Subject: Benchtop glue dispenser for our catalogue

Hello,

We sell bench equipment to small electronics shops and repair labs. Many of them still lay silicone beads by hand, and the beads come out uneven. We'd like to offer a three-axis benchtop glue dispenser, about 300 a year.

It should work over 300 x 300 mm with 100 mm of height travel, at 500 mm/s across and 400 mm/s up and down, and come back to a point within 0.1 mm. The work and its fixture weigh up to 10 kg and stand up to 90 mm tall. The head must carry tools of up to 5 kg. Benches are crowded, so keep the machine within 700 mm wide, 750 mm deep with its hoses, and 900 mm high. Two people have to lift it, so no more than 55 kg without the silicone supply.

The silicone comes in 2.6 litre cartridges, 118 mm across and 330 mm tall, with a central spout 14 mm across and 11 mm long. The supply stands beside the machine and must roll aside for reloading. Users want to see what is left without opening it. Tips are Luer lock to ISO 80369-7. The flow must stop without a drip, and stay stopped if the air fails. If the power fails, the head must not drop on the work. Customers have 220 V and shop air at 4 to 7 bar, and they do their own servicing with hand tools.

The catalogue price will be near 6,500 euros, so it should cost us no more than 2,800 to make. We are a sheet-metal and machining shop. We can't pay for moulds or casting patterns at this volume, and two fitters do all the assembly.

Regards

---

**What the beads and the bench ask for**

The 10 kg of work and the 5 kg tool set the drives. I allow 0.1 s to reach 500 mm/s, which is 5 m/s². The silicone supply is a second problem: a full cartridge holds about 3 kg, and with a pressure vessel round it the head's 5 kg would be gone. So the cartridge stands on a cart, and only a valve rides on the head.

**Moving the table, not the bridge**

A bridge that travels over a fixed table would let the work stand still. But beam, columns, head and tool come to about 8 + 4 + 6.5 + 5 = 23.5 kg, which needs 118 N at 5 m/s². The motor I can afford gives 94 N. I therefore fix the bridge and move the table fore and aft. Table, saddle and work weigh 11.5 kg and need 58 N. The head with its tool also weighs about 11.5 kg, so X and Y can share one drive.

The columns stand 444 mm apart. The table is 184 x 122 mm with tapped holes, and larger work overhangs it.

**Belts at 500 rpm**

A ball screw of 10 mm lead would turn at 3,000 rpm for 500 mm/s, where a stepper has little torque left. A 20-tooth pulley on a 3 mm pitch belt moves 60 mm a turn, so the motor runs at 500 rpm. At 0.9 N m running, the belt pulls 0.9 x 2π / 0.06 = 94 N against the 58 N needed. One step at 6,400 a turn is 0.009 mm.

Servos with encoders would notice a lost step, but the cost aim decides for open-loop steppers. All three axes use the same pulley, idler, tensioner and belt clamp, so the fitters learn one drive. The belt is cut from the roll, and its ends lie in the 13 grooves of the clamp.

X and Y each run on two bought 15 mm rails with four blocks. A 5 kg tool hangs 179 mm ahead of the X rails. That is 8.8 N m, or 88 N on each of two rails 100 mm apart, which is little for blocks of this size, rated at about 4.6 kN each.

**A head that stays up**

The slide and a 5 kg tool weigh about 6.5 kg, or 64 N. Accelerating them upward at 5 m/s² adds 33 N. The Z motor's 1.1 N m gives 115 N, and a tension spring takes 10 to 21 N off it. A power-off brake of 2 N m holds 2 x 2π / 0.06 = 209 N at the belt. The motor lies fore and aft, so its 116 mm with the brake doesn't add to the height.

**Frame: plate where it guides, sheet where it covers**

The bed is a 10 mm aluminium plate of 492 x 552 mm. Before its openings are cut it weighs 7.3 kg; in steel it would be 21 kg and take the machine past 55 kg. Four turned legs carry it straight to the feet, so the folded steel base has only the electrics to carry.

The columns are 15 mm plate. Starting the head pushes each sideways with 29 N; with both ends held, that bends it 29 x 300³ / (12 x 69,000 x 28,900) = 0.03 mm. The beam core is one milled piece with the rail seats, the locating shoulder and the belt way cut in one set-up, so the rails need no shimming against each other.

Castings would suit the bed and beam, but patterns are ruled out. Plates, carriages and clamps are milled from 6061 and anodised. Covers are laser-cut and folded, in painted steel, or in stainless steel where silicone may drip on the deck.

**A valve that closes upward**

A needle that closes downward pushes a last drop out of the tip. Here the stem's head sits below a PTFE seat. It opens 2 mm downward, and rising it draws a little silicone back.

A 20 mm piston at 5 bar gives 314 mm² x 0.5 = 157 N, and about 60 N remains after 67 N of spring and 29 N in the seals. With no air, silicone at 6 bar pushes the head open with 21.6 mm² x 0.6 = 13 N. The closing spring holds it shut with 60 N. Wetted metal parts are stainless steel or anodised aluminium, most of them turned from bar, and the stem unscrews downward for cleaning.

**The pressure pot**

The cartridge stands in a steel tank, and shop air pushes a follower down on the silicone. A pump would cost more and have to be cleaned. At the relief valve's 7 bar the lid is lifted by π x 75² x 0.7 = 12.4 kN. A hinge and one M10 swing bolt could share this, and reloading would be quick, but a bolt that broke in use would throw the lid up. So three of them stand opposite the hinge, 40° apart, and no single broken bolt frees the lid. If an outer one breaks, the middle one takes at most 12.4 x 99 / 192 = 6.4 kN, or 110 MPa on 58 mm², where even a class 4.6 bolt yields only at 240 MPa; if the middle one breaks, the outer two take 3.6 kN each. Reloading takes longer for it. Each tank is pressure-tested before paint.

With the lid open and no cartridge, an estimated 30 N pressed down on the end of the upright would tip a cart that had all its castors under the platform. On the hinge side they stand on two outriggers instead, 5 mm past that end even when they are turned inward. The cart then takes about 620 mm of bench across, where 260 would have done.

A rod passes through the lid and holds on the follower by a magnet. Its knob runs beside marks on the upright, half a litre apart.

**Electrics in a drawer**

Supply, three drivers and motion board stand on a tray that slides out backward with the rear panel. Their leads hang in loops long enough for this, so a customer can reach everything on it with a screwdriver, key or spanner. Leads for X and Z climb beside the columns, and those of the head pass through a drag chain. The air and silicone hoses hang in loops behind the beam.

The stop button has two contacts. One opens two relays in the drivers' supply, closes the brake and sends the air valve to rest, which shuts the glue valve. The other stops the step signals.

**Bought parts and building order**

Motors, rails, pulleys, belts, sensors, supply, drivers, pendant, regulators, fittings and castors are bought. The fitters build the Y drive on the bed, then add deck, saddle and table. Columns and beam follow on dowels, then the Z unit, which is built on the bench. The base goes on from below, and the wired drawer slides in last. Valve and cart are separate jobs, so two people can work at once.

**Check against the brief**

- Volume of 300 a year: met in the choice of processes; nothing needs a mould or pattern.
- Travel of 300 x 300 x 100 mm: met. The field reaches 207 mm behind the table's middle and only 93 mm ahead of it, so large work is mounted 57 mm back. The tip's lowest point is 6 mm above the table.
- Speeds of 500 and 400 mm/s with full loads: the forces suffice on paper (58 of 94 N, and 97 of 115 N before the spring helps); to be tested.
- Return within 0.1 mm: to be tested.
- Work 90 mm tall: met; the tip rises to 106 mm above the table.
- Size: met, at 618 of 700 mm wide, about 660 of 750 mm deep with hoses and 803 of 900 mm high.
- Mass under 55 kg: estimated at 45 kg, with 23 kg more for the cart; to be weighed.
- Cartridge and Luer tips: met. The ribs leave 1 mm on the cartridge's 118 mm and the lid 2 mm over its 330 mm; the nipple is a bought Luer lock with the standard's 6% taper. The supply rolls aside on four castors, as far as its hoses reach.
- Level seen from outside: met, once the user has pushed the rod down onto the follower.
- No drip: to be tested. A shut valve stays shut without air: met on paper, 60 N against 21.6 x 0.7 = 15 N at the relief valve's 7 bar. For that alone 25 N would do, but it would leave an open valve open: the seals take about 29 N, and the silicone up to 15 N. With 60 N at the seat the spring has only 1 N to spare if the seals drag half as much again: 44 + 15 = 59 N. Whether it closes an open valve is to be tested; if it sticks, the seals must be eased, since a stronger spring would use up the piston's reserve at 4 bar.
- Head held without power: met on paper, 209 N against 64 N; how far a moving head runs on before the brake bites is to be tested. Head held with a broken belt: missed, because the brake acts through the belt. The slide needs a spring-driven catch that locks it to the back plate when the strand above it goes slack; the one below is left with only about 50 - 97 / 2 = 1.5 N at a full-load start upward. The catch's teeth, the force that trips it and its room under the hood have still to be worked out. The model that follows doesn't have it, and that holds up its release.
- 220 V: met, 4% under the supply's nominal 230 V. 4 to 7 bar: not shown at the low end. At 4 bar the piston still has 126 N against 67 N of spring and up to 44 N in the seals, which leaves about 0.5 bar for the regulator's loss; that loss and the seals' drag have to be measured.
- Servicing with hand tools: met for cleaning, leads and screwed parts; a worn idler is changed together with its pressed-in bearings.
- Cost of 2,800 euros: not costed; bought parts and shop hours have to be added up before release. Open-loop motors, shared drive parts and folded covers serve it.

There are two more weak spots. A lost step goes unnoticed until the next homing, and the 0.1 mm is lost with it; the buyer has still to be asked whether encoders are worth their price. The motors have no outboard bearing, and two belt strands at 50 N load each shaft with 100 N, 17 to 19 mm from the flange. Many NEMA 23 motors allow only about 75 N at 20 mm, so the chosen motor's limit must be checked, and an outboard bearing added if it is lower than the load; bearing life is to be tested.

design.py (build123d, millimetres) builds the pieces and their assembly, and ends with product, the parts list, where each made piece names the folder of its shop programs. Part 1 of 5:

FILE: design.py
"""Benchtop silicone dispenser: three belt-driven axes, a suck-back valve and a feed cart."""

import functools
import math

from build123d import *


UP, DOWN, LEFT, RIGHT, FRONT, REAR = (0, 0, 1), (0, 0, -1), (-1, 0, 0), (1, 0, 0), (0, -1, 0), (0, 1, 0)
CUT, BOTH = Mode.SUBTRACT, (-1, 1)

# Threads and their holes
G18, G14, OUTLET_THREAD = 9.73, 13.16, 24  # 1/8 and 1/4 pipe threads; M24 x 1.5
PITCH = {3: 0.5, 4: 0.7, 5: 0.8, 6: 1, 8: 1.25, G18: 0.907, 10: 1.5, G14: 1.337, OUTLET_THREAD: 1.5}
CORE = {3: 2.5, 4: 3.3, 5: 4.2, 6: 5, 8: 6.8, G18: 8.8, 10: 8.5, G14: 11.8, OUTLET_THREAD: 22.5}
CLEAR = {3: 3.4, 4: 4.5, 5: 5.5, 6: 6.6, 8: 9, 10: 11}
SUNK = {3: (6.5, 3), 4: (8, 4.4), 5: (9.5, 5.2), 6: (11, 6.2), 8: (14, 8.5)}  # counterbore, depth
CLINCH_HOLE = {3: 4.2, 4: 5.4}
DOWEL_D, DOWEL_TIGHT, DOWEL_FREE, LEAD_IN = 6, 5.98, 6.02, 0.3

# Sheet: covers, chassis, cart; every bend has an inside radius of one thickness
T, SHELL_T, TRAY_T, SHELF_T, CART_T = 1.2, 1.5, 1.5, 2, 3
SEAM = 0.2

# Base
WIDTH, DEPTH, FOOT_H, DECK_Z, SKIRT = 500, 560, 35, 160, 15
MID_Y = DEPTH / 2
SHELL_W, SHELL_D, SHELL_H = WIDTH - 2 * (T + SEAM), DEPTH - 2 * (T + SEAM), 120  # the bed plate's edge backs the walls
FLOOR_Z = FOOT_H + SHELL_T
RECESS_W, RECESS_H, RECESS_D = 150, 53, 12
BED_W, BED_D, BED_T = 492, 552, 10
BED_TOP = DECK_Z - T
BED_Z = BED_TOP - BED_T
LEG_D, LEG_L = 22, BED_Z - FLOOR_Z
LEGS = [(s * 210, y) for y in (27, DEPTH - 27) for s in BOTH]
DECK_SCREWS = [(s * x, DEPTH - 9) for x in (82, 214) for s in BOTH]
BUTTON_X, BUTTON_YS, STOP_Y, BUTTON_HOLE, STOP_HOLE = 221, (56, 91, 126), 162, 19.2, 16.2
BUTTON_PLATE = (34, 166, 110)  # width, length, middle
BUTTON_SCREWS = [(BUTTON_X, 35), (BUTTON_X, 185)]
PANEL_W, PANEL_H = 164, 60
PANEL_SCREWS = [(s * 63, 46) for s in BOTH]
ROCKER_AT, ROCKER_CUT, SOCKET_AT, SOCKET_POSTS = (-46, 68), (28, 22), (44, 64), 25  # DE-9 socket

# Electrics
TRAY_W, TRAY_FRONT, TRAY_RIM, TRAY_TAB = 356, 70, 10, (140, 23)  # a drawer: it slides out backward with the rear panel and all that stands on it
TRAY_GUIDE_Y, TRAY_PLAY, DRAWER_WAY, DRAWER_PULL = (60, 550), 0.5, (362, 93), 495
TRAY_TOP = FLOOR_Z + TRAY_RIM
TRAY_Z = TRAY_TOP - TRAY_T
TRAY_SCREWS, VENTS = [(s * 55, 60) for s in BOTH], [(s * 135, 42) for s in BOTH]
SUPPLY_AT, SUPPLY_SIZE = (110, 340), (115, 215, 30)
SUPPLY_HOLES = [(sx * 25, sy * 75) for sx in BOTH for sy in BOTH]
DRIVERS, DRIVER_SIZE = [(-120, y) for y in (190, 315, 440)], (76, 118, 34)
DRIVER_HOLES = [(0, s * 56) for s in BOTH]
BOARD_AT, BOARD_SIZE, BOARD_R, BOARD_LIFT = (97, 135), (140, 100, 1.6), 2, 10
BOARD_HOLES = [(x, sy * 46) for x in (-66, 10, 66) for sy in BOTH]
BOARD_Z = TRAY_Z + BOARD_LIFT
BOARD_PLUGS = {"supply": (48, 41), "drives": (22, 41), "valve": (-28, 43), "brake": (-38, 43), "fan": (-48, 43), "Y step": (-63, 24), "X step": (-63, 4), "Z step": (-63, -16),
               "pendant": (-4, -43), "stop": (26, -43), "buttons": (46, -43), "Y home": (63, 12), "X home": (63, -4), "Z home": (63, -22)}
SHELL_EARTH, BED_EARTH, PANEL_EARTH_Z, REAR_EARTH_X, TOOTHED_T = (215, 330), (215, 350), 89, 60, 0.5
EARTH_BAR_AT, EARTH_BAR_T, EARTH_STUDS = (145, 500), 2, [(0, s * 33) for s in BOTH]
EARTH_TERMINALS = [(0, 8 * (k - 2.5)) for k in range(6)]
HARNESS_Y, HARNESS_XS, HARNESS_WINDOW = 400, (123.5, 178.5), (36, 4.5)  # clamps under the bed plate, from which the leads loop to the drawer
HARNESS_SCREWS = [(s * 22, 0) for s in BOTH]
REAR_Y, REAR_Z, REAR_SIZE = MID_Y + SHELL_D / 2, 88, (400, 104)
REAR_SCREWS = [(sx * 191, sz * 36) for sx in BOTH for sz in BOTH]
FAN_X, FAN_SIZE, INLET_X = -110, 60, 110
FAN_HOLES = [(FAN_X + sx * 25, sz * 25) for sx in BOTH for sz in BOTH]
INLET_HOLES = [(INLET_X + s * 20, 0) for s in BOTH]

# Belt drive of all three axes: x along the travel, z along the motor's shaft
TEETH, BELT_PITCH, PULLEY_R, BELT_BACK, BELT_Z = 20, 3, 9.15, 1.2, (9, 24)  # HTD 3M, 15 wide
LEAD = TEETH * BELT_PITCH
WHEEL_Z, FLANGE_D, HUB_Z, SET_SCREW_Z = (7.5, 25.5), 25, 2, 4.75
PLATE_T, CAR_Z, BELT_WAY = 6, 30, 17
MOTOR_SIDE, MOTOR_PILOT, MOTOR_FLANGE, SHAFT_D, SHAFT_L, SHAFT_FLAT = 56.4, 38.1, 5, 8, 24, 3.5  # NEMA 23
MOTOR_L, Z_MOTOR_L, BRAKE_L, PILOT_BORE = 64, 76, 40, 38.2
MOTOR_SUNK, MOTOR_POCKET, POCKET_R = 4, MOTOR_SIDE + 1, 4.3  # the X and Z motors lie in pockets, so that the belt runs near their bearings
MOTOR_HOLES = [(sx * 23.57, sy * 23.57) for sx in BOTH for sy in BOTH]
BEARING, BEARING_ZS = (5, 13, 4), (7.5, 19.5)  # 695-2Z
TENSIONER_X, TENSIONER_W, TENSION_TRAVEL = (-32, 10), 26, 5
TENSIONER_SCREWS = [(-23, s * 7) for s in BOTH]
JACK_X, JACK_L, WASHER_T = -43, 10, 0.8
JACK_SCREWS = [(JACK_X, s * 8) for s in BOTH]
CLAMP_L, CLAMP_Y, CLAMP_Z, JAW_T, CLAMP_TEETH = 40, -6, 3, 3, 13
CLAMP_SCREWS = [(s * 6, 1) for s in BOTH]
JAW_SCREWS = [(s * 16.5, z) for s in BOTH for z in (6, 26)]
SENSOR_SCREWS, SENSOR_LEAD, LEAD_HOLE = [(-6, s * 4) for s in BOTH], (4.6, 11), 9
FLAG_T, FLAG_SCREWS = 1, [(x, 9) for x in (-4.5, 4.5)]
BUFFER_D, BUFFER_H, BUFFER_GAP, BUFFER_Z = 10, 10, 2, 19.5  # met end-on, 2 past the stroke; it gives 3.5 under the rated load at full speed
END_STOP, END_WALL, END_FOOT, END_STOP_SCREWS = (26, 10, 26), 8, 8.5, [(12.5, 0), (21.5, 0)]

# Guides: rail width, height, length, hole pitch, holes; block width, length, height, underside, thread depth
RAIL, GUIDE = (15, 10, 400, 40, 10), (32, 42, 16, 4, 4)  # MGN15C
Z_RAIL, Z_GUIDE = (12, 8, 200, 25, 8), (27, 35, 13, 3, 3.5)  # MGN12C
GUIDE_HOLES = [(sx * 10, sy * 12.5) for sx in BOTH for sy in BOTH]
Z_GUIDE_HOLES = [(sx * 7.5, sy * 10) for sx in BOTH for sy in BOTH]
SEAT_Z, Z_SEAT_Z, SHOULDER = CAR_Z - GUIDE[2], CAR_Z - Z_GUIDE[2], 2
RAIL_Y, Z_RAIL_Y = 50, 29
RAIL_SCREWS = [((k - (RAIL[4] - 1) / 2) * RAIL[3], s * RAIL_Y) for s in BOTH for k in range(RAIL[4])]
Z_RAIL_SCREWS = [((k - (Z_RAIL[4] - 1) / 2) * Z_RAIL[3], s * Z_RAIL_Y) for s in BOTH for k in range(Z_RAIL[4])]
GUIDES = [(sx * 22, sy * RAIL_Y) for sy in BOTH for sx in BOTH]
Z_GUIDES = [(sx * 27, sy * Z_RAIL_Y) for sy in BOTH for sx in BOTH]
CAR_L, CAR_T = 90, 7
IDLER_X, CLAMP_X, SENSOR_AT, FLAG_X = -160, 33, (-191, -26), -21
Y_LEAD_AT, X_LEAD_AT, Z_LEAD_AT = (-177, -30.6), (-211, -26), (158, -28)  # ways for the sensors' leads

# Y axis and table
TRAVEL, Z_TRAVEL = 300, 100
Y_MID, Y_POSE, Y_MOTOR_X = 225, -150, 260
Y_FLOOR = BED_Z - PLATE_T
END_X, END_Y = (TRAVEL + CAR_L) / 2 + BUFFER_GAP + BUFFER_H, 38  # end stops of X and Y
BRACKET_SIZE = (64, 92)
BRACKET_SCREWS = [(sx * 18, sy * 38) for sx in BOTH for sy in BOTH]
JACK_WAY = 7  # a key reaches the Y jack screw from behind
STRIP_W, STRIP_L, STRIP_H, STRIP_LIP, STRIP_T = 144, 552, 28, 10.5, 2
STRIP_BLOCK, STRIP_SCREW_X, STRIP_SCREW_Z, BLOCK_SCREW_X = (136, 12, 24), 37, 16, 54
GUARD_T, GUARD_H = 2, 12  # leaves a slot of 5.5 for the saddle
BLOCK_YS = [MID_Y + s * (STRIP_L / 2 - STRIP_T - STRIP_BLOCK[1] / 2) for s in BOTH]
TABLE_SIZE, TABLE_Z, SADDLE_W, RISER_W = (184, 122, 10), 196, 168, 10
TABLE_SCREWS = [(sx * (SADDLE_W - RISER_W) / 2, sy * 36) for sx in BOTH for sy in BOTH]
TABLE_GRID = [(x, y) for x in (-36, 0, 36) for y in (-48, -16, 16, 48)] + [(s * 18, 26) for s in BOTH]
TABLE_EDGE_HOLES = [(sx * 74, sy * 13) for sx in BOTH for sy in BOTH]

# Bridge
BEAM_Y, BEAM_D, BEAM_Z, BEAM_H = 430, 124, 535, 150
BEAM_TOP = BEAM_Z + BEAM_H / 2
SPAN, COLUMN_T, COLUMN_Y = 444, 15, (BEAM_Y + 2 * T, 535)
COLUMN_X, COLUMN_H = (SPAN + COLUMN_T) / 2, BEAM_TOP - T - BED_TOP
COLUMN_SCREW_YS, COLUMN_DOWEL_Y, COLUMN_COVER_ZS = (452, 470, 498, 516), 484, (176, 451)
DUCT_X, DUCT_Y, DUCT_L = SPAN / 2 + COLUMN_T + 3.5, 490, 50  # cable way under each column cover
POST_L, COVER_SCREWS = 35, [(sx * 242, sz * 47) for sx in BOTH for sz in BOTH]
X_FLOOR = BEAM_Y + T + POST_L + SEAT_Z
X_POSE, X_MOTOR_X = -122, 296
CORE_X, CORE_H = (-WIDTH / 2 + T, 330), BEAM_H - 2 * T
CORE_REAR = X_FLOOR + PLATE_T
CORE_SCREW_YS, EDGE_Z = (-50, -26, 26, 50), 4
REAR_COVER_XS, CAP_REAR_Y, BOX_XS, END_SCREW_Y = (-206, 206), 525, (270, 320), 62
BOX_L, COVER_LIP, SLOT_Y, COVER_Y = 116, 11.7, 453, BEAM_Y + T - SHELL_T
SOLENOID_X, SOLENOID_HOLES, GROMMET_AT = -160, [(s * 22, s * 8) for s in BOTH], (-75, -30)

# Head
HOOD_W, HOOD_Y, HOOD_Z, ROOF_Z, NOTCH = 94, (330, 460, 550), 415, (775, 803), (54, 68)  # front, crest and rear
HOOD_DROP_Z, HOOD_STEP, HOOD_SCREW_ZS = 729, (488, 632), (430, 600)
BACK_Y = BEAM_Y - 3
Z_FLOOR, Z_MID, Z_POSE = BACK_Y - PLATE_T, 550, -34
BACK_X, BACK_W, Z_WAY = (-132, 238), HOOD_W - 2 * T - SEAM, (-14, BELT_WAY)
Z_GUARD_SCREWS = [(0, s * 25, EDGE_Z) for s in BOTH]
ARM_Y, ARM_H = 84, 14  # the carriage's arms pass above and below the front cover
ARM_SCREWS = [(sx * 38, sy * ARM_Y) for sx in BOTH for sy in BOTH]
Z_IDLER_X, Z_MOTOR_X, Z_CLAMP_X, Z_SENSOR_AT, Z_FLAG_X = -81, 207, 45, (129, -21), 58
Z_END_X = (Z_TRAVEL + CLAMP_L) / 2 + BUFFER_GAP + BUFFER_H  # the Z stops stand inside the belt and meet its clamp
SLIDE_X, SLIDE_W, SLIDE_T = (-147, 68), 88, 10
SPRING_Y, SPRING_Z, SPRING_TOP, SPRING_FOOT, ANCHOR_D = -36, 47, 210, -70, 6
SPRING_D, SPRING_WIRE, SPRING_COILS, SPRING_FREE = 10, 1, 120, 140
SPRING_L = SPRING_TOP - Z_POSE - SPRING_FOOT - ANCHOR_D
ADAPTER_H, NECK_W, ADAPTER_T = 24, 50, 8
ADAPTER_Z = Z_MID + Z_POSE + SLIDE_X[0] + ADAPTER_H / 2
NECK_SCREWS = [(sx * 16, sz * 6) for sx in BOTH for sz in BOTH]
TOOL_Y, TOOL_T, TOOL_Z = 312, 8, 275
TOOL_OUTLINE = [(8, 0), (17, 9), (17, 46), (51, 80), (51, 209)]
TOOL_HOLE_X, TOOL_ROWS = 44, [102 + 33 * k for k in range(4)]
TIE_X, TIE_ZS = 14.5, (64, 98)
CHAIN_Y, CHAIN_W, CHAIN_H, CHAIN_R, CHAIN_PITCH = 520, 30, 20, 48, 19.5
CHAIN_START, CHAIN_BEND, CHAIN_END, CHAIN_NOSE = -221, 69, X_POSE - 5, 38
CHAIN_SCREWS = [(x, CHAIN_Y) for x in (CHAIN_START + 4, CHAIN_START + 42)]
CHAIN_SLOT, CHAIN_SLOT_X = (26, 20), CHAIN_START + 23
CHAIN_TOP_SCREWS = [(x, CHAIN_Y) for x in (CHAIN_END + 6, CHAIN_END + 18)]
CHAIN_SHELF_Z, SHELF_SCREWS = BEAM_TOP + 2 * CHAIN_R, [(s * 36, 685) for s in BOTH]

# Pendant
PENDANT_X, PENDANT_Z, PENDANT_T = 305, 419, 30
PENDANT_OUTLINE, PENDANT_ARCH = [(38, 0), (39, 96), (54, 116), (54, 189)], 4
HOLDER_H, HOLDER_X, HOLDER_LIP, PENDANT_LEDGE = 47, 40.5, 12, (98, 102)

# Valve: z = 0 at the joint of body and outlet cap
VALVE_Y, VALVE_Z, VALVE_R, STROKE = 282, 353, 11, 2
WINDOW_W, WINDOW_Z, INLET_Z, INLET_ANGLE, INLET_FLAT = 18, (84, 104), 49, 30, 10
YOKE_R, WINDOW_R, INLET_FLAT_L, CHAMBER_D, CHAMBER_Z, BODY_TOP = 16, 3.5, 16, 9, 56, 124
SEAT_TOP, SEAT_FOOT, CAP_FLOOR, BORE_TOP = -5, -11, -30, 144.5
CYLINDER_R, CYLINDER_Z, PORT_ZS, PORT_FLAT = 14, (109, 147.5), (126.5, 141.5), 13.2
CAP_Z, CAP_FLATS, CAP_FLAT_Z, CAP_FLAT_ANGLE = -44, 19, (-28, -15), 55
STEM_D, STEM_BORE, STEM_Z, STEM_THREADS, STEM_TAIL = 4, 5, (-17, 110), (8, 14), 3  # the tail's M3 passes the stem rings untouched
HEAD_Z, HEAD_SLOT, ROD_FLATS = -24, (1.2, 1.5), (8, 3.5)
PISTON_Z, CROWN_Z, SEAL_Z, SEAL_H, GLAND_Z = 100, 134, 63, 6, 77
CROWN_GROOVE, CROWN_TOP = (CROWN_Z + 1, CROWN_Z + 3.6), CROWN_Z + 5.5
CLOSER_D, CLOSER_WIRE, CLOSER_COILS, CLOSER_FREE = 19, 1.5, 2.5, 26  # 60 N on the seat without air, against 13 N from the silicone at 6 bar and up to 44 N in the seals
TIP_Z, HEX_AF, HEX_Z, TIP_BORE = -125, 14, -68, 4
COLLAR_D, LUER_Z, LUER_GRIP, LUER_TAPER = 10, HEX_Z - 11, 7.5, 0.06  # Luer lock, ISO 80369-7
VALVE_CLAMP_Z, VALVE_CLAMP_H, VALVE_CLAMP_X = 359, 11, 9
TIP_GUIDE_Z, TIP_GUIDE_H, TIP_GUIDE_X, TIP_GUIDE_NOSE = 276, 8, 4.5, 9

# Feed cart: y = 0 at the front of its platform
CART_AT, CART_TURN = (-498, 105, 0), -4
CART_W, CART_L, CART_Z, CART_RIM = 232, 352, 82, 26
CASTOR_H, WHEEL_D, WHEEL_W, TRAIL = 56, 40, 20, 12
OUTRIGGER_X, OUTRIGGER_YS, OUTRIGGER_L = -460, (16, 310), 576  # the castors here stand past the end of the upright when the lid is open
CASTORS = [(96, y) for y in (46, CART_L - 46)] + [(OUTRIGGER_X, y) for y in OUTRIGGER_YS]
HOOP_TUBE, HOOP_WALL, HOOP_W, HOOP_Y, HOOP_TOP = 25, 3, 228, 282, 697
HOOP_X, HOOP_H = (HOOP_W - HOOP_TUBE) / 2, HOOP_TOP - CART_Z
STRUT_TUBE, STRUT_L, STRUT_ANGLE = 20, 110, 30
HOOK_TUBE, HOOK_L, HOOK_Z = 15, 44, 538
HAND_VALVE_Z, HAND_VALVE_HOLES, TEE_Z = 337, (15, 49), 202
TANK_Y, TANK_D, TANK_WALL, TANK_FLOOR, TANK_H = 135, 152, 6, 8, 324
TANK_THIRDS = (-90, 30, 150)
TANK_BOLTS = [(90 * math.cos(math.radians(a)), 90 * math.sin(math.radians(a))) for a in TANK_THIRDS]
TANK_TOP = CART_Z + TANK_FLOOR + TANK_H
LID_R, LID_H, LID_LIP, LID_T, LID_GROOVE = 86, 26, 6, 12, (69.6, 75, 2.9)
ROD_SEAL_SEAT = 8.3, 2.6
LID_TOP = TANK_TOP - LID_LIP + LID_H
LID_PORTS = [(-54, -8), (38, 12), (-27, 45)]  # relief valve, vent valve, air inlet
LUG_T, LUG_GAP, PIN_D, PIN_HOLE = 6, 13, 9.9, 10.3
PIN_SLACK = (PIN_HOLE - PIN_D) / 2  # the lugs are welded with the lid clamped shut and this play taken up, so the pressure can't lift it
LID_STOP, FORK_NOSE = (14.5, 9.6), 2.5
HINGE_AT, SWING_AT = (-99, 384), (93, 348)
SWING_ANGLES = (0, -40, 40)  # with the hinge, any two of these bolts hold the lid
T_NUT_D, T_NUT_H, T_BAR_D, T_BAR_L, T_BAR_Z = 24, 60, 8, 56, 49  # the bars turn clear of each other
UPRIGHT, UPRIGHT_WALL, UPRIGHT_H, ROD_GUIDE_H = 35, 1.5, 305, 16
DIP_STROKE, DIP_KNOB_Z, DIP_SLOT, DIP_MARKS = 275, 297, 6.5, 50  # half a litre from mark to mark
ROD_GUIDE_SCREWS = [(-8, 8), (8, 8)]
ROD_D, ROD_L, ROD_THREADS, ROD_RELIEF, ROD_HEAD, ROD_BUFFER_H, MAGNET = 5, 320, (5, 10), 1.2, (31, 10), 3, (20, 6)
ROD_TOP = UPRIGHT_H - ROD_BUFFER_H
PAD_D, PAD_L, PAD_SQUEEZE = 3.2, 5, 0.3  # set to drag 22 N on the rod, which the air pushes out with 14 N at 7 bar
REGULATOR_Y, REGULATOR_HOLE, TOP_REGULATOR_X, LOW_REGULATOR = 37, 24.5, -12, (-20, 522)
PIPE_D, PIPE_WALL, PIPE_R, PIPE_Y, PIPE_Z = 14, 2, 35, (16, 105), (55, 281)
SPOUT_D, SPOUT_L, SOCKET_AF, SOCKET_Z, SOCKET_SEAL_T, SOCKET_GROOVE = 14, 11, 32, -16, 2, (17.2, 0.7, 3.4)
CARTRIDGE_R, CARTRIDGE_WALL, CARTRIDGE_H, RIB_H, RIB_PLAY = 59, 2.2, 330, 60, 0.5  # 2.6 litres
FOLLOWER_Z, FOLLOWER_H, FOLLOWER_RING, BLEED_AT = 355, 24, (110, 2), (0, 32)
BAIL_H, BAIL_T, BAIL_SCREWS = 21, 2, [(s * 42, 0) for s in BOTH]


# ---------------------------------------------------------------- features


def level(points, z, dx=0, dy=0):
    """A flat pattern, shifted and put at a height."""
    return [(x + dx, y + dy, z) for x, y in points]


def upright(points, y, dx=0, dz=0):
    """A pattern in x and z, shifted and put at a depth."""
    return [(x + dx, y, z + dz) for x, z in points]


def spread(centres, pattern):
    return [(cx + x, cy + y) for cx, cy in centres for x, y in pattern]


def spots(points, way=UP):
    """Places whose z points along way, out of the work."""
    return [Plane(p, z_dir=way).location for p in points]


def mirrored(half):
    return half + [(-x, y) for x, y in reversed(half)]


def block(x, y, z, mode=Mode.ADD):
    with Locations((sum(x) / 2, sum(y) / 2, sum(z) / 2)):
        Box(*(abs(b - a) for a, b in (x, y, z)), mode=mode)


def about(size, middle=0):
    return middle - size / 2, middle + size / 2


def boss(points, way, d, height):
    with Locations(*spots(points, way)):
        Cylinder(d / 2, height, align=(Align.CENTER, Align.CENTER, Align.MIN))


def drilled(points, way, d, depth):
    with Locations(*spots(points, way)):
        Cylinder(d / 2, depth, align=(Align.CENTER, Align.CENTER, Align.MAX), mode=CUT)


def turned(profile):
    """Section of a round piece about z, from (radius, z) corners."""
    with BuildSketch(Plane.XZ) as section:
        Polygon(*profile, align=None)
    return section.sketch


def hollowed(points, way, profile):
    tool = Solid.revolve(turned(profile).face(), 360, Axis.Z)
    with Locations(*spots(points, way)):
        add(tool, mode=CUT)


def blind_thread(d, depth):
    """(radius, depth) corners of a tapped blind hole: the thread, three pitches of core and the drill's point."""
    core, floor = CORE[d] / 2, round(depth + 3 * PITCH[d], 1)
    return [(d / 2, 0), (d / 2, depth), (core, depth), (core, floor), (0, floor + core * math.tan(math.radians(31)))]


def tapped(points, way, d, depth):
    hollowed(points, way, [(0, 0)] + [(r, -z) for r, z in blind_thread(d, depth)])


def counterbored(points, way, size, depth):
    drilled(points, way, CLEAR[size], depth)
    drilled(points, way, *SUNK[size])


def seat(points, way, d, depth, blind=False):
    """A reamed or bored hole with a lead-in; a blind one ends in its pilot drill's hole."""
    r, pilot = d / 2, round(d - 0.2, 1) / 2
    end = [(pilot, -depth), (pilot, -depth - 0.6), (0, -depth - 0.6 - pilot * math.tan(math.radians(31)))] if blind else [(0, -depth)]
    hollowed(points, way, [(0, 0), (r + LEAD_IN, 0), (r, -LEAD_IN), (r, -depth), *end])


def rounded(plane, x, y, radius):
    with BuildSketch(plane) as section:
        with Locations((sum(x) / 2, sum(y) / 2)):
            RectangleRounded(x[1] - x[0], y[1] - y[0], radius)
    return section.sketch


def outline(plane, corners, radius=0):
    with BuildSketch(plane) as section:
        Polygon(*corners, align=None)
        if radius:
            fillet(section.vertices(), radius)
    return section.sketch


def hexagon(flats, z, height):
    with BuildSketch(Plane.XY.offset(z)) as section:
        RegularPolygon(flats / 2, 6, major_radius=False)
    extrude(section.sketch, height)


def bent(plane, path, t):
    """Section of a folded sheet whose middle follows path."""
    points = [Vector(p) for p in path]
    sides = [(b - a).normalized().cross(Vector(DOWN)) for a, b in zip(points, points[1:])]
    steps = [(a + b) * t / 2 / (1 + a.dot(b)) for a, b in zip(sides[:1] + sides, sides + sides[-1:])]
    with BuildSketch(plane) as section:
        Polygon(*[p + step for p, step in zip(points, steps)], *[p - step for p, step in zip(points, steps)][::-1], align=None)
        for corner, step, a, b in zip(points[1:], steps[1:], sides, sides[1:]):
            inward = step * math.copysign(1, a.cross(b).Z)
            fillet(section.vertices().sort_by_distance(corner + inward)[0], t)
            fillet(section.vertices().sort_by_distance(corner - inward)[0], 2 * t)
    return section.sketch


def across(y):
    """The x-z plane at y; it extrudes toward the front."""
    return Plane.XZ.offset(-y)


def pan(width, length, t, sides, ends):
    """A sheet on z = 0 with four folded walls, down if their heights are negative; the end walls close the corners."""
    way, x, y = math.copysign(1, sides), width / 2 - t / 2, length / 2 - t / 2
    extrude(bent(Plane.XZ, [(-x, sides), (-x, way * t / 2), (x, way * t / 2), (x, sides)], t), length / 2 - 2 * t, both=True)
    extrude(bent(Plane.YZ, [(-y, ends), (-y, way * t / 2), (y, way * t / 2), (y, ends)], t), width / 2 - 2 * t, both=True)
    for s in BOTH:
        block(about(width), about(t, s * y), (way * 3 * t, ends))
        if abs(sides) > 8 * t:
            block(about(t, s * x), about(length - 2 * (t + SEAM)), (way * 3 * t, sides))


def tube(side, wall, z0, z1):
    """Square steel tube along z."""
    extrude(rounded(Plane.XY.offset(z0), about(side), about(side), wall + 0.5), z1 - z0)
    extrude(rounded(Plane.XY.offset(z0), about(side - 2 * wall), about(side - 2 * wall), 0.5), z1 - z0, mode=CUT)


def mitre(z, angle, keep):
    """Saws through the axis at z, sloping by angle along x; keep is 1 for what lies above."""
    split(bisect_by=Plane((0, 0, z), z_dir=(-math.sin(math.radians(angle)), 0, math.cos(math.radians(angle)))), keep=Keep.TOP if keep > 0 else Keep.BOTTOM)


# ---------------------------------------------------------------- base


def on_bed(points, dx=0):
    """A pattern of the Y drive, as it lies on the bed plate."""
    return [(-y, Y_MID + dx + x) for x, y in points]


def make_base_shell():
    front, rear = -SHELL_D / 2, SHELL_D / 2
    with BuildPart() as shell:
        pan(SHELL_W, SHELL_D, SHELL_T, SHELL_H, SHELL_H)
        block(about(RECESS_W), (front, RECESS_D - MID_Y), (0, RECESS_H), CUT)
        block(about(DRAWER_WAY[0]), (rear - 2 * SHELL_T - SEAM, rear), (0, DRAWER_WAY[1]), CUT)
        drilled(level(LEGS, SHELL_T, dy=-MID_Y), UP, CLEAR[10], SHELL_T)
        with BuildSketch():  # the fan's air comes in here
            with Locations(*level(VENTS, 0, dy=-MID_Y)):
                with GridLocations(1, 10, 1, 5):
                    SlotOverall(80, 4)
        extrude(amount=SHELL_T, mode=CUT)
        drilled(level([SHELL_EARTH], SHELL_T, dy=-MID_Y), UP, 4, SHELL_T)
        drilled([(0, rear, Y_FLOOR + PLATE_T / 2 - FOOT_H)], REAR, JACK_WAY, SHELL_T)
        drilled(upright(REAR_SCREWS, rear, dz=REAR_Z - FOOT_H), REAR, CLINCH_HOLE[4], SHELL_T)
    return shell.part


def make_panel_bracket():
    t = SHELL_T
    with BuildPart() as bracket:
        extrude(bent(Plane.YZ, [(t / 2, 18), (t / 2, t / 2), (18, t / 2)], t), RECESS_W / 2 - 3, both=True)
        drilled(upright(PANEL_SCREWS, 0, dz=-FLOOR_Z), FRONT, CLINCH_HOLE[3], t)
    return bracket.part


def make_tray():
    t, x, (tab, height) = TRAY_T, (TRAY_W - TRAY_T) / 2, TRAY_TAB
    with BuildPart() as tray:
        extrude(bent(across(REAR_Y - 2 * t), [(-x, t - TRAY_RIM), (-x, t / 2), (x, t / 2), (x, t - TRAY_RIM)], t), REAR_Y - 2 * t - TRAY_FRONT)
        extrude(bent(Plane.YZ, [(REAR_Y - 6 * t, t / 2), (REAR_Y - t / 2, t / 2), (REAR_Y - t / 2, height)], t), tab / 2, both=True)
        drilled(upright(TRAY_SCREWS, REAR_Y, dz=-TRAY_Z), REAR, CLINCH_HOLE[4], t)
        drilled(level(spread(DRIVERS, DRIVER_HOLES) + spread([BOARD_AT], BOARD_HOLES), t), UP, CLINCH_HOLE[3], t)
        drilled(level(SUPPLY_HOLES, t, *SUPPLY_AT), UP, CLEAR[4], t)
        drilled(level(EARTH_STUDS, t, *EARTH_BAR_AT), UP, 4, t)
    return tray.part


def make_tray_guide():
    t, lip = SHELL_T, TRAY_RIM + TRAY_PLAY + SHELL_T / 2
    with BuildPart() as guide:
        extrude(bent(Plane.XZ, [(13.5, t / 2), (t / 2, t / 2), (t / 2, lip), (-9, lip)], t), (TRAY_GUIDE_Y[1] - TRAY_GUIDE_Y[0]) / 2, both=True)
    return guide.part


def make_front_panel():
    with BuildPart() as panel:
        extrude(rounded(Plane.XZ, about(PANEL_W), (0, PANEL_H), 2), -T)
        block(about(ROCKER_CUT[0], ROCKER_AT[0]), (0, T), about(ROCKER_CUT[1], ROCKER_AT[1] - FLOOR_Z), CUT)
        x, z = SOCKET_AT[0], SOCKET_AT[1] - FLOOR_Z
        extrude(outline(Plane.XZ, [(x + u, z + v) for u, v in mirrored([(8, -4.6), (9.6, 4.6)])], 2), -T, mode=CUT)
        drilled([(x + s * SOCKET_POSTS / 2, 0, z) for s in BOTH] + upright(PANEL_SCREWS, 0, dz=-FLOOR_Z), FRONT, CLEAR[3], T)
        drilled([(0, 0, PANEL_EARTH_Z - FLOOR_Z)], FRONT, 4, T)  # earth stud
    return panel.part


def make_rear_panel():
    with BuildPart() as panel:
        extrude(rounded(Plane.XZ, about(REAR_SIZE[0]), about(REAR_SIZE[1]), 3), -T)
        with BuildSketch(Plane.XZ):
            for k in range(-3, 4):
                with Locations((FAN_X, 7 * k)):
                    SlotOverall(52 - 2.5 * k * k, 4)
            with Locations((INLET_X, 0)):
                RectangleRounded(28.5, 32.5, 2)  # IEC C14 inlet with fuse drawer
        extrude(amount=-T, mode=CUT)
        drilled(upright(REAR_SCREWS + FAN_HOLES, 0) + upright(TRAY_SCREWS, 0, dz=-REAR_Z), FRONT, CLEAR[4], T)
        drilled(upright(INLET_HOLES, 0), FRONT, CLINCH_HOLE[3], T)
        drilled([(REAR_EARTH_X, 0, 0)], FRONT, 4, T)
    return panel.part


def make_leg():
    r = LEG_D / 2
    with BuildPart() as leg:
        revolve(turned([(0, 0), (r - 0.5, 0), (r, 0.5), (r, LEG_L - 0.5), (r - 0.5, LEG_L), (0, LEG_L)]), Axis.Z)
        tapped([(0, 0, 0)], DOWN, 10, 32)
        tapped([(0, 0, LEG_L)], UP, 6, 15)
    return leg.part


BED_CHANNEL = (-RAIL_Y - RAIL[0] / 2, RAIL_Y + RAIL[0] / 2 + 0.5), (Y_MID - END_X, Y_MID + END_X + END_STOP[0] + 2)
BED_OPENING = about(2 * BELT_WAY), (Y_MID + IDLER_X - 14, Y_MID + Y_MOTOR_X + 20)
BED_WINDOW = about(30, BUTTON_X), (BUTTON_YS[0] - 15, STOP_Y + 16)
BED_R, DUCT_R = 6.5, 3.2
Y_IDLER_SCREWS = [(x - TENSION_TRAVEL / 2, y) for x, y in TENSIONER_SCREWS]  # the Y idler stands at the ends of its slots, and its motor is jacked back
Y_JACK_SCREWS = [(-x, y) for x, y in JACK_SCREWS]
BED_DUCTS = [(about(7, s * DUCT_X), about(DUCT_L, DUCT_Y)) for s in BOTH]


def make_bed_plate():
    floor = BED_T - SHOULDER
    with BuildPart() as bed:
        extrude(rounded(Plane.XY, about(BED_W), about(BED_D, MID_Y), 3), BED_T)
        extrude(rounded(Plane.XY.offset(floor), *BED_CHANNEL, BED_R), SHOULDER, mode=CUT)
        for x, y in (BED_OPENING, BED_WINDOW):
            extrude(rounded(Plane.XY, x, y, BED_R), BED_T, mode=CUT)
        for x, y in BED_DUCTS:
            extrude(rounded(Plane.XY, x, y, DUCT_R), BED_T, mode=CUT)
        drilled(level(on_bed(RAIL_SCREWS + spread([SENSOR_AT], SENSOR_SCREWS)), floor), UP, 3, floor)
        drilled(level(on_bed(spread([(END_X, END_Y)], END_STOP_SCREWS)) + on_bed(Y_IDLER_SCREWS, IDLER_X), floor), UP, 4, floor)
        drilled(level(on_bed([Y_LEAD_AT]), floor), UP, LEAD_HOLE, floor)
        drilled(level(on_bed(BRACKET_SCREWS, Y_MOTOR_X), BED_T), UP, 5, BED_T)
        drilled(level(DECK_SCREWS + BUTTON_SCREWS + spread([(x, HARNESS_Y) for x in HARNESS_XS], HARNESS_SCREWS), BED_T), UP, 3, BED_T)
        drilled(level([BED_EARTH] + on_bed(Y_JACK_SCREWS, Y_MOTOR_X), BED_T), UP, 4, BED_T)
        drilled([(s * BLOCK_SCREW_X, y, BED_T) for y in BLOCK_YS for s in BOTH], UP, CLEAR[4], BED_T)
        drilled([(s * COLUMN_X, y, BED_T) for s in BOTH for y in COLUMN_SCREW_YS], UP, CLEAR[8], BED_T)
        seat([(s * COLUMN_X, COLUMN_DOWEL_Y, BED_T) for s in BOTH], UP, DOWEL_TIGHT, BED_T)
        counterbored(level(LEGS, BED_T), UP, 6, BED_T)
    return bed.part


def make_deck():
    with BuildPart() as deck:
        pan(WIDTH, DEPTH, T, -SKIRT, -SKIRT)
        extrude(rounded(Plane.XY, about(STRIP_W - 10), (Y_MID - END_X - MID_Y, BED_OPENING[1][1] + 2 - MID_Y), 2), -T, mode=CUT)  # under the strip
        block(about(JACK_WAY), (MID_Y - T, MID_Y), (-SKIRT, Y_FLOOR + (PLATE_T + JACK_WAY) / 2 - DECK_Z), CUT)
        for s in BOTH:
            block((s * (SPAN / 2 - SEAM), s * (DUCT_X + 4.5)), (COLUMN_Y[0] - SEAM - MID_Y, COLUMN_Y[1] + SEAM - MID_Y), (-T, 0), CUT)
        drilled(level(DECK_SCREWS + BUTTON_SCREWS, 0, dy=-MID_Y), UP, CLEAR[3], T)
        drilled([(s * BLOCK_SCREW_X, y - MID_Y, 0) for y in BLOCK_YS for s in BOTH], UP, CLEAR[4], T)
        drilled([(BUTTON_X, y - MID_Y, 0) for y in BUTTON_YS], UP, BUTTON_HOLE, T)
        drilled([(BUTTON_X, STOP_Y - MID_Y, 0)], UP, STOP_HOLE, T)
    return deck.part


def make_button_plate():
    width, length, middle = BUTTON_PLATE
    with BuildPart() as plate:
        extrude(rounded(Plane.XY, about(width), about(length), 12), T)
        drilled([(0, y - middle, T) for y in BUTTON_YS], UP, BUTTON_HOLE, T)
        drilled([(0, STOP_Y - middle, T)], UP, STOP_HOLE, T)
        drilled(level(BUTTON_SCREWS, T, -BUTTON_X, -middle), UP, CLEAR[3], T)
    return plate.part


def make_motion_board():
    with BuildPart() as board:
        extrude(rounded(Plane.XY, about(BOARD_SIZE[0]), about(BOARD_SIZE[1]), BOARD_R), BOARD_SIZE[2])
        drilled(level(BOARD_HOLES, BOARD_SIZE[2]), UP, 3.2, BOARD_SIZE[2])
    return board.part


# ---------------------------------------------------------------- pieces that the three axes share


def make_tensioner():
    with BuildPart() as plate:
        extrude(rounded(Plane.XY, TENSIONER_X, about(TENSIONER_W), 2), PLATE_T)
        with BuildSketch():
            with Locations(*TENSIONER_SCREWS):
                SlotCenterToCenter(TENSION_TRAVEL, CLEAR[4])
        extrude(amount=PLATE_T, mode=CUT)
        seat([(0, 0, PLATE_T)], UP, DOWEL_D, PLATE_T)
        tapped([(TENSIONER_X[0], 0, PLATE_T / 2)], LEFT, 3, 13)
    return plate.part


def make_jack_block():
    with BuildPart() as jack:
        extrude(rounded(Plane.XY, about(JACK_L), about(TENSIONER_W), 1), PLATE_T)
        drilled(level(JACK_SCREWS, PLATE_T, -JACK_X), UP, CLEAR[4], PLATE_T)
        drilled([(-JACK_L / 2, 0, PLATE_T / 2)], LEFT, CLEAR[3], JACK_L)
    return jack.part


CLIP_Z = BEARING_ZS[1] + BEARING[2]


def make_idler_pin():
    shank, r, groove, top = DOWEL_D / 2 + 0.015, BEARING[0] / 2 - 0.005, 1.6, WHEEL_Z[1]  # 0.03 tight in the tensioner, 0.01 free in the bearings; DIN 6799 groove
    with BuildPart() as pin:
        revolve(turned([(0, 0.2), (shank - 0.4, 0.2), (shank, 0.6), (shank, PLATE_T), (3.7, PLATE_T), (3.7, BEARING_ZS[0]), (r, BEARING_ZS[0]), (r, CLIP_Z),
                        (groove, CLIP_Z), (groove, CLIP_Z + 0.65), (r, CLIP_Z + 0.65), (r, top - 0.3), (r - 0.3, top), (0, top)]), Axis.Z)
    return pin.part


END_STEP = (END_WALL, END_STOP[0]), about(END_STOP[1]), (END_FOOT, END_STOP[2])


def make_end_stop():
    length, width, height = END_STOP
    with BuildPart() as stop:
        block((0, length), about(width), (0, height))
        block(*END_STEP, CUT)
        drilled(level(END_STOP_SCREWS, END_FOOT), UP, CLEAR[4], END_FOOT)
        drilled([(0, 0, BUFFER_Z)], LEFT, 4, END_WALL)
    return stop.part


TOOTH_GROOVES = [(about(2, (k - (CLAMP_TEETH - 1) / 2) * BELT_PITCH), (PULLEY_R - BELT_BACK, PULLEY_R), (CLAMP_Z, CAR_Z)) for k in range(CLAMP_TEETH)]


def make_belt_clamp():
    with BuildPart() as clamp:
        block(about(CLAMP_L), (CLAMP_Y, PULLEY_R), (CLAMP_Z, CAR_Z))
        for groove in TOOTH_GROOVES:
            block(*groove, CUT)
        tapped(level(CLAMP_SCREWS, CAR_Z), UP, 4, 10)
        drilled(upright(JAW_SCREWS, PULLEY_R), REAR, 3, PULLEY_R - CLAMP_Y)
    return clamp.part


def make_belt_jaw():
    with BuildPart() as jaw:
        extrude(rounded(Plane.XZ, about(CLAMP_L + 4), (CLAMP_Z - 1, CAR_Z), 1), -JAW_T)
        drilled(upright(JAW_SCREWS, 0), FRONT, 3.2, JAW_T)
    return jaw.part


def make_home_flag():
    with BuildPart() as flag:
        extrude(bent(Plane.YZ, [(14, -FLAG_T / 2), (0, -FLAG_T / 2), (0, -7)], FLAG_T), 9, both=True)
        block((-25, 0), about(FLAG_T), (-7, -3 * FLAG_T))
        drilled(level(FLAG_SCREWS, 0), UP, CLEAR[3], FLAG_T)
    return flag.part


def motor_pocket(x):
    """Limits and corner radius of a motor's pocket in the back of its plate."""
    return about(MOTOR_POCKET, x), about(MOTOR_POCKET), (-PLATE_T, MOTOR_SUNK - PLATE_T), POCKET_R


def motor_seat(x, top):
    """Pocket, pilot bore and screw holes of the X or Z motor."""
    along, over, (back, floor), radius = motor_pocket(x)
    extrude(rounded(Plane.XY.offset(back), along, over, radius), MOTOR_SUNK, mode=CUT)
    seat([(x, 0, floor)], DOWN, PILOT_BORE, top - floor)
    tapped(level(MOTOR_HOLES, floor, x), DOWN, 4, 7)


def carriage_holes(top):
    """Holes for four guide blocks, the belt clamp and the home flag of the X or Y axis."""
    drilled(level(spread(GUIDES, GUIDE_HOLES), top), UP, CLEAR[3], top)
    drilled(level(CLAMP_SCREWS, top, CLAMP_X), UP, CLEAR[4], top)
    drilled(level(FLAG_SCREWS, top, FLAG_X, SENSOR_AT[1]), UP, 3, top)


# ---------------------------------------------------------------- Y axis


def make_motor_bracket():
    with BuildPart() as bracket:
        extrude(rounded(Plane.XY, about(BRACKET_SIZE[0]), about(BRACKET_SIZE[1]), 4), PLATE_T)
        seat([(0, 0, 0)], DOWN, PILOT_BORE, PLATE_T)
        drilled(level(MOTOR_HOLES, 0), DOWN, 4, PLATE_T)
        with BuildSketch():
            with Locations(*BRACKET_SCREWS):
                SlotCenterToCenter(TENSION_TRAVEL, CLEAR[5])
        extrude(amount=PLATE_T, mode=CUT)
        drilled([(BRACKET_SIZE[0] / 2, 0, PLATE_T / 2)], RIGHT, 3, 14)  # for the jack screw
    return bracket.part


SADDLE_H = TABLE_Z - Y_FLOOR - CAR_Z
SADDLE_CHANNEL = about(CAR_L), about(SADDLE_W - 2 * RISER_W), (CAR_T, SADDLE_H)
LIP_WAYS = [(about(CAR_L), (s * (SADDLE_W / 2 - RISER_W - 7.5), s * (SADDLE_W / 2 - RISER_W)), (3.5, CAR_T)) for s in BOTH]  # for the strip's lips


def make_saddle():
    with BuildPart() as saddle:
        block(about(CAR_L), about(SADDLE_W), (0, SADDLE_H))
        for way in (SADDLE_CHANNEL, *LIP_WAYS):
            block(*way, CUT)
        carriage_holes(CAR_T)
        tapped([(y, x, SADDLE_H) for x, y in TABLE_SCREWS], UP, 5, 14)
    return saddle.part


def make_table():
    width, length, t = TABLE_SIZE
    with BuildPart() as table:
        extrude(rounded(Plane.XY, about(width), about(length), 3), t)
        counterbored(level(TABLE_SCREWS, t), UP, 5, t)
        drilled(level(TABLE_GRID, t), UP, 4, t)
        drilled(level(TABLE_EDGE_HOLES, t), UP, 3, t)
    return table.part


def make_cover_strip():
    with BuildPart() as strip:
        pan(STRIP_W, STRIP_L, STRIP_T, -STRIP_LIP, 0.5 - STRIP_H)
        for s in BOTH:
            drilled([(k * STRIP_SCREW_X, s * STRIP_L / 2, STRIP_SCREW_Z - STRIP_H) for k in BOTH], (0, s, 0), CLEAR[4], STRIP_T)
    return strip.part


def make_strip_block():
    width, t, height = STRIP_BLOCK
    with BuildPart() as end:
        block(about(width), about(t), (0, height))
        drilled([(s * STRIP_SCREW_X, -t / 2, STRIP_SCREW_Z) for s in BOTH], FRONT, 4, t)
        drilled([(0, -t / 2, Y_FLOOR + SEAT_Z + BUFFER_Z - DECK_Z)], FRONT, 4, t)  # the front block carries a buffer
        tapped([(s * BLOCK_SCREW_X, 0, 0) for s in BOTH], DOWN, 4, 11)
        for s in BOTH:
            tapped([(s * width / 2, 0, GUARD_H / 2)], (s, 0, 0), 3, 6)
    return end.part


def make_belt_guard():
    with BuildPart() as guard:
        extrude(rounded(Plane.YZ, about(STRIP_L - 2 * (STRIP_T + SEAM)), (0, GUARD_H), 1), GUARD_T / 2, both=True)
        drilled([(GUARD_T / 2, y - MID_Y, GUARD_H / 2) for y in BLOCK_YS], RIGHT, CLEAR[3], GUARD_T)
    return guard.part


# ---------------------------------------------------------------- bridge

STEP_Z = COLUMN_H - CORE_H - 2  # the front cover's lip slides out over it
COLUMN_BORE = (519, BEAM_Z - BED_TOP, 20)  # cable way into the beam


def make_column():
    (front, rear), middle = COLUMN_Y, BEAM_Z - BED_TOP
    with BuildPart() as column:
        with BuildSketch(Plane.YZ):
            Polygon((front, 0), (rear, 0), (rear, COLUMN_H), (CORE_REAR, COLUMN_H), (CORE_REAR, STEP_Z), (front, STEP_Z), align=None)
            with Locations((CORE_REAR - 2, STEP_Z + 2)):
                Circle(7, mode=CUT)  # relief for the beam core's edge
        extrude(amount=COLUMN_T / 2, both=True)
        drilled([(COLUMN_T / 2, *COLUMN_BORE[:2])], RIGHT, COLUMN_BORE[2], COLUMN_T)
        tapped([(0, y, 0) for y in COLUMN_SCREW_YS], DOWN, 8, 18)
        seat([(0, COLUMN_DOWEL_Y, 0)], DOWN, DOWEL_FREE, 10, blind=True)
        tapped([(0, CORE_REAR, middle + y) for y in CORE_SCREW_YS], FRONT, 8, 16)
        seat([(0, CORE_REAR, middle)], FRONT, DOWEL_FREE, 8, blind=True)
        for y, way in ((front, FRONT), (rear, REAR)):
            tapped([(0, y, z - BED_TOP) for z in COLUMN_COVER_ZS], way, 4, 9)
        tapped([(0, CAP_REAR_Y, COLUMN_H)], UP, 3, 7)
    return column.part


def make_column_cover():
    half, x = (COLUMN_Y[1] - COLUMN_Y[0] + T) / 2, WIDTH / 2 - T / 2 - COLUMN_X
    with BuildPart() as cover:
        extrude(bent(Plane.XY, [(-COLUMN_T / 2, -half), (x, -half), (x, half), (-COLUMN_T / 2, half)], T), BEAM_Z - BEAM_H / 2 - DECK_Z)
        for s in BOTH:
            drilled([(0, s * (half + T / 2), z - DECK_Z) for z in COLUMN_COVER_ZS], (0, s, 0), CLEAR[4], T)
    return cover.part


CORE_SEAT = CORE_X, (-RAIL_Y - RAIL[0] / 2, CORE_H / 2), (SEAT_Z, SEAT_Z + SHOULDER)
CORE_WAY = CORE_X, about(2 * BELT_WAY), (0, SEAT_Z)


def make_beam_core():
    with BuildPart() as core:
        block(CORE_X, about(CORE_H), (-PLATE_T, SEAT_Z + SHOULDER))
        block(*CORE_SEAT, CUT)
        block(*CORE_WAY, CUT)
        tapped(level(RAIL_SCREWS + spread([SENSOR_AT], SENSOR_SCREWS), SEAT_Z), UP, 3, 8)
        tapped(level(COVER_SCREWS + [(s * (END_X + x), END_Y) for s in BOTH for x, _ in END_STOP_SCREWS], SEAT_Z), UP, 4, 9)
        drilled(level(TENSIONER_SCREWS + JACK_SCREWS, 0, IDLER_X), UP, 4, PLATE_T)
        counterbored([(s * COLUMN_X, y, SEAT_Z) for s in BOTH for y in CORE_SCREW_YS], UP, 8, SEAT_Z + PLATE_T)
        drilled(level([X_LEAD_AT], SEAT_Z), UP, LEAD_HOLE, SEAT_Z + PLATE_T)
        seat([(s * COLUMN_X, 0, -PLATE_T) for s in BOTH], DOWN, DOWEL_TIGHT, PLATE_T)
        motor_seat(X_MOTOR_X, SEAT_Z)
        for s in BOTH:
            tapped([(x, s * CORE_H / 2, EDGE_Z) for x in REAR_COVER_XS + BOX_XS], (0, s, 0), 3, 7)
        tapped([(s * COLUMN_X, CORE_H / 2, EDGE_Z) for s in BOTH], REAR, 3, 7)
        tapped([(CORE_X[0], s * END_SCREW_Y, EDGE_Z) for s in BOTH], LEFT, 3, 7)
    return core.part


def beam_channel(legs, t, length):
    """A cover of the beam: its face on y = 0, and two legs."""
    y, z = math.copysign(t / 2, legs), (BEAM_H - t) / 2
    extrude(bent(Plane.YZ, [(legs, -z), (y, -z), (y, z), (legs, z)], t), length / 2, both=True)
    block(about(WIDTH), about(t, y), about(BEAM_H - 4 * t))

def make_front_cover():
    with BuildPart() as cover:
        beam_channel(COVER_LIP, SHELL_T, SPAN - 2 * SEAM)
        for s in BOTH:
            block((s * (SPAN / 2 + SHELL_T), s * WIDTH / 2), (0, SHELL_T), about(BEAM_H))
        drilled(upright(COVER_SCREWS, 0), FRONT, CLEAR[4], SHELL_T)
    return cover.part


def make_rear_cover():
    rear, top = BEAM_Y + BEAM_D, BEAM_H / 2
    with BuildPart() as cover:
        beam_channel(SLOT_Y - rear, T, WIDTH - 2 * (T + SEAM))
        for s in BOTH:  # only a lip of the lower leg runs on behind the columns
            end = s * (SPAN / 2 - SEAM), s * WIDTH / 2
            block(end, (SLOT_Y - rear, COLUMN_Y[1] + T + SEAM - rear), about(BEAM_H), CUT)
            block(end, (SLOT_Y - rear, 0), (top - 2 * T, top), CUT)
            block((s * (SPAN / 2 + T), s * WIDTH / 2), (-T, 0), (0, top))
        for s in BOTH:
            drilled([(x, X_FLOOR - EDGE_Z - rear, s * BEAM_H / 2) for x in REAR_COVER_XS], (0, 0, s), CLEAR[3], T)
        drilled(level(CHAIN_SCREWS, BEAM_H / 2, dy=-rear), UP, CLINCH_HOLE[3], T)
        extrude(rounded(Plane.XY.offset(BEAM_H / 2), about(CHAIN_SLOT[0], CHAIN_SLOT_X), about(CHAIN_SLOT[1], CHAIN_Y - rear), 4), -T, mode=CUT)
        drilled(upright(SOLENOID_HOLES, 0, SOLENOID_X), REAR, CLINCH_HOLE[3], T)
        drilled(upright([GROMMET_AT], 0), REAR, 10, T)  # grommet for the solenoid's lead
    return cover.part


def make_beam_cap():
    with BuildPart() as cap:
        extrude(rounded(Plane.XY, (SPAN / 2 - COLUMN_X, WIDTH / 2 - COLUMN_X), (T + SEAM, BEAM_D - T - SEAM), 0.6), T)
        drilled([(0, y, T) for y in (X_FLOOR - EDGE_Z - BEAM_Y, CAP_REAR_Y - BEAM_Y)], UP, CLEAR[3], T)
    return cap.part


def make_end_cover():
    with BuildPart() as cover:
        extrude(rounded(Plane.YZ, (T + SEAM, BEAM_D - T - SEAM), (SEAM - BEAM_H / 2, CORE_H / 2), 0.6), T)
        drilled([(0, X_FLOOR - EDGE_Z - BEAM_Y, s * END_SCREW_Y) for s in BOTH], LEFT, CLEAR[3], T)
    return cover.part


def make_motor_box():
    with BuildPart() as box:  # z runs from its end wall toward the beam
        pan(BEAM_H, BEAM_D, T, BOX_L - SEAM, BOX_L - SEAM)
        for s in BOTH:
            drilled([(s * BEAM_H / 2, X_FLOOR - EDGE_Z - BEAM_Y - BEAM_D / 2, WIDTH / 2 + BOX_L - x) for x in BOX_XS], (s, 0, 0), CLEAR[3], T)
        with BuildSketch():  # vents
            with Locations((0, 25)):
                with GridLocations(9, 1, 8, 1):
                    SlotOverall(40, 3, rotation=90)
        extrude(amount=T, mode=CUT)
    return box.part


def make_pendant_holder():
    depth = PENDANT_T + 1 + T / 2
    with BuildPart() as holder:
        extrude(bent(Plane.XY, [(14, -T / 2), (T / 2, -T / 2), (T / 2, -depth), (-HOLDER_LIP, -depth)], T), HOLDER_H / 2, both=True)
        fillet(holder.edges().filter_by(Axis.Y).group_by(Axis.X)[0], 6)
    return holder.part


# ---------------------------------------------------------------- head

ARM_T = X_FLOOR - CAR_Z - BACK_Y
CARRIAGE_CHANNEL = about(CAR_L), about(2 * ARM_Y - ARM_H), (CAR_T, ARM_T)


def make_x_carriage():
    with BuildPart() as carriage:
        block(about(CAR_L), about(2 * ARM_Y + ARM_H), (0, ARM_T))
        block(*CARRIAGE_CHANNEL, CUT)
        carriage_holes(CAR_T)
        counterbored(level(ARM_SCREWS, 0), DOWN, 5, ARM_T)
        seat([(0, s * ARM_Y, ARM_T) for s in BOTH], UP, DOWEL_TIGHT, 8, blind=True)
    return carriage.part


BACK_SEAT = BACK_X, (-BACK_W / 2, Z_RAIL_Y + Z_RAIL[0] / 2), (Z_SEAT_Z, Z_SEAT_Z + SHOULDER)
BACK_WAY = BACK_X, Z_WAY, (0, Z_SEAT_Z)
SENSOR_POCKET = about(20, Z_SENSOR_AT[0] + 3), about(22, Z_SENSOR_AT[1] + 1), (SEAT_Z, Z_SEAT_Z), POCKET_R  # the Z sensor stands as low as those of X and Y, so that the flag covers its beam


def make_back_plate():
    beam, (along, over, (floor, top), radius) = BEAM_Z - Z_MID, SENSOR_POCKET
    with BuildPart() as plate:
        block(BACK_X, about(BACK_W), (-PLATE_T, Z_SEAT_Z + SHOULDER))
        block(*BACK_SEAT, CUT)
        block(*BACK_WAY, CUT)
        extrude(rounded(Plane.XY.offset(floor), along, over, radius), top - floor, mode=CUT)
        tapped(level(Z_RAIL_SCREWS, Z_SEAT_Z) + [(Z_SENSOR_AT[0] - x, Z_SENSOR_AT[1] + y, floor) for x, y in SENSOR_SCREWS], UP, 3, 8)
        tapped([(SPRING_TOP, SPRING_Y, Z_SEAT_Z)], UP, 4, 9)
        drilled([(Z_CLAMP_X + s * (Z_END_X + x), 0, 0) for s in BOTH for x, _ in END_STOP_SCREWS], UP, 4, PLATE_T)
        drilled(level(TENSIONER_SCREWS + JACK_SCREWS, 0, Z_IDLER_X), UP, 4, PLATE_T)
        drilled(level([Z_LEAD_AT], Z_SEAT_Z), UP, LEAD_HOLE, Z_SEAT_Z + PLATE_T)
        motor_seat(Z_MOTOR_X, Z_SEAT_Z)
        seat([(beam + s * ARM_Y, 0, -PLATE_T) for s in BOTH], DOWN, DOWEL_FREE, PLATE_T)
        tapped([(z - Z_MID, x, -PLATE_T) for x, z in SHELF_SCREWS], DOWN, 4, 9)
        tapped([(beam + y, x, -PLATE_T) for x, y in ARM_SCREWS], DOWN, 5, 10)
        for s in BOTH:
            tapped([(z - Z_MID, s * BACK_W / 2, EDGE_Z) for z in HOOD_SCREW_ZS], (0, s, 0), 3, 7)
        tapped([(BACK_X[0], y, z) for _, y, z in Z_GUARD_SCREWS], LEFT, 3, 7)
    return plate.part


def make_z_guard():  # keeps fingers from the Z idler
    with BuildPart() as guard:
        extrude(rounded(Plane.YZ, about(BACK_W), (-PLATE_T, CAR_Z - 2), 1), -T)
        drilled(Z_GUARD_SCREWS, RIGHT, CLEAR[3], T)
        drilled([(0, 0, PLATE_T / 2)], RIGHT, 7, T)  # for the jack screw
    return guard.part


def make_z_slide():
    with BuildPart() as slide:
        extrude(rounded(Plane.XY, SLIDE_X, about(SLIDE_W), 3), SLIDE_T)
        counterbored(level(spread(Z_GUIDES, Z_GUIDE_HOLES), SLIDE_T), UP, 3, SLIDE_T)
        counterbored(level(CLAMP_SCREWS, SLIDE_T, Z_CLAMP_X), UP, 4, SLIDE_T)
        drilled([(Z_FLAG_X - x, Z_SENSOR_AT[1] - y, SLIDE_T) for x, y in FLAG_SCREWS], UP, 3, SLIDE_T)
        drilled([(SPRING_FOOT, SPRING_Y, SLIDE_T)], UP, 4, SLIDE_T)
        counterbored([(SLIDE_X[0] + ADAPTER_H / 2 + z, x, 0) for x, z in NECK_SCREWS], DOWN, 4, SLIDE_T)
    return slide.part


ADAPTER_L = Z_FLOOR - CAR_Z - SLIDE_T - TOOL_Y - TOOL_T


def make_tool_adapter():
    with BuildPart() as adapter:
        with BuildSketch() as plan:
            Polygon(*mirrored([(22, 3), (28, 0), (50, 0), (50, ADAPTER_T), (NECK_W / 2 + 5, ADAPTER_T), (NECK_W / 2, ADAPTER_T), (NECK_W / 2, ADAPTER_L)]), align=None)
            fillet([v for v in plan.vertices() if abs(v.X) < NECK_W / 2 + 1 and v.Y < ADAPTER_L], 5.5)
        extrude(amount=ADAPTER_H / 2, both=True)
        tapped(upright(NECK_SCREWS, ADAPTER_L), REAR, 4, 12)
        drilled([(s * TOOL_HOLE_X, 0, TOOL_Z + TOOL_ROWS[0] - ADAPTER_Z) for s in BOTH], FRONT, 5, ADAPTER_T)
    return adapter.part


def make_tool_plate():
    with BuildPart() as plate:
        with BuildSketch(Plane.XZ) as face:
            Polygon(*mirrored(TOOL_OUTLINE), align=None)
            fillet(face.vertices(), 6)
        extrude(amount=-TOOL_T)
        counterbored([(s * TOOL_HOLE_X, 0, z) for s in BOTH for z in TOOL_ROWS], FRONT, 5, TOOL_T)
        drilled([(s * TIE_X, 0, z) for s in BOTH for z in TIE_ZS], FRONT, CLEAR[4], TOOL_T)
        drilled([(s * VALVE_CLAMP_X, 0, VALVE_CLAMP_Z + VALVE_CLAMP_H / 2 - TOOL_Z) for s in BOTH], FRONT, CLEAR[4], TOOL_T)
        drilled([(s * TIP_GUIDE_X, 0, TIP_GUIDE_Z + TIP_GUIDE_H / 2 - TOOL_Z) for s in BOTH], FRONT, CLEAR[3], TOOL_T)
    return plate.part


def make_valve_clamp():
    back, z = TOOL_Y - VALVE_Y, VALVE_CLAMP_H / 2
    with BuildPart() as clamp:
        extrude(outline(Plane.XY, mirrored([(9, -17), (15, -9), (15, back)])), VALVE_CLAMP_H)
        seat([(0, 0, VALVE_CLAMP_H)], UP, 2 * VALVE_R + 0.1, VALVE_CLAMP_H)
        drilled([(0, -17, z)], FRONT, 5, 8)
        tapped([(s * VALVE_CLAMP_X, back, z) for s in BOTH], REAR, 4, 10)
    return clamp.part


def make_tip_guide():
    back, z = TOOL_Y - VALVE_Y, TIP_GUIDE_H / 2
    with BuildPart() as guide:
        extrude(outline(Plane.XY, mirrored([(7, -TIP_GUIDE_NOSE), (9, -6.5), (9, back)])), TIP_GUIDE_H)
        seat([(0, 0, TIP_GUIDE_H)], UP, COLLAR_D + 0.3, TIP_GUIDE_H)  # it steadies the Luer collar, and the tip goes in from below
        drilled([(0, -TIP_GUIDE_NOSE, z)], FRONT, 3, 7)
        tapped([(s * TIP_GUIDE_X, back, z) for s in BOTH], REAR, 3, 10)
    return guide.part
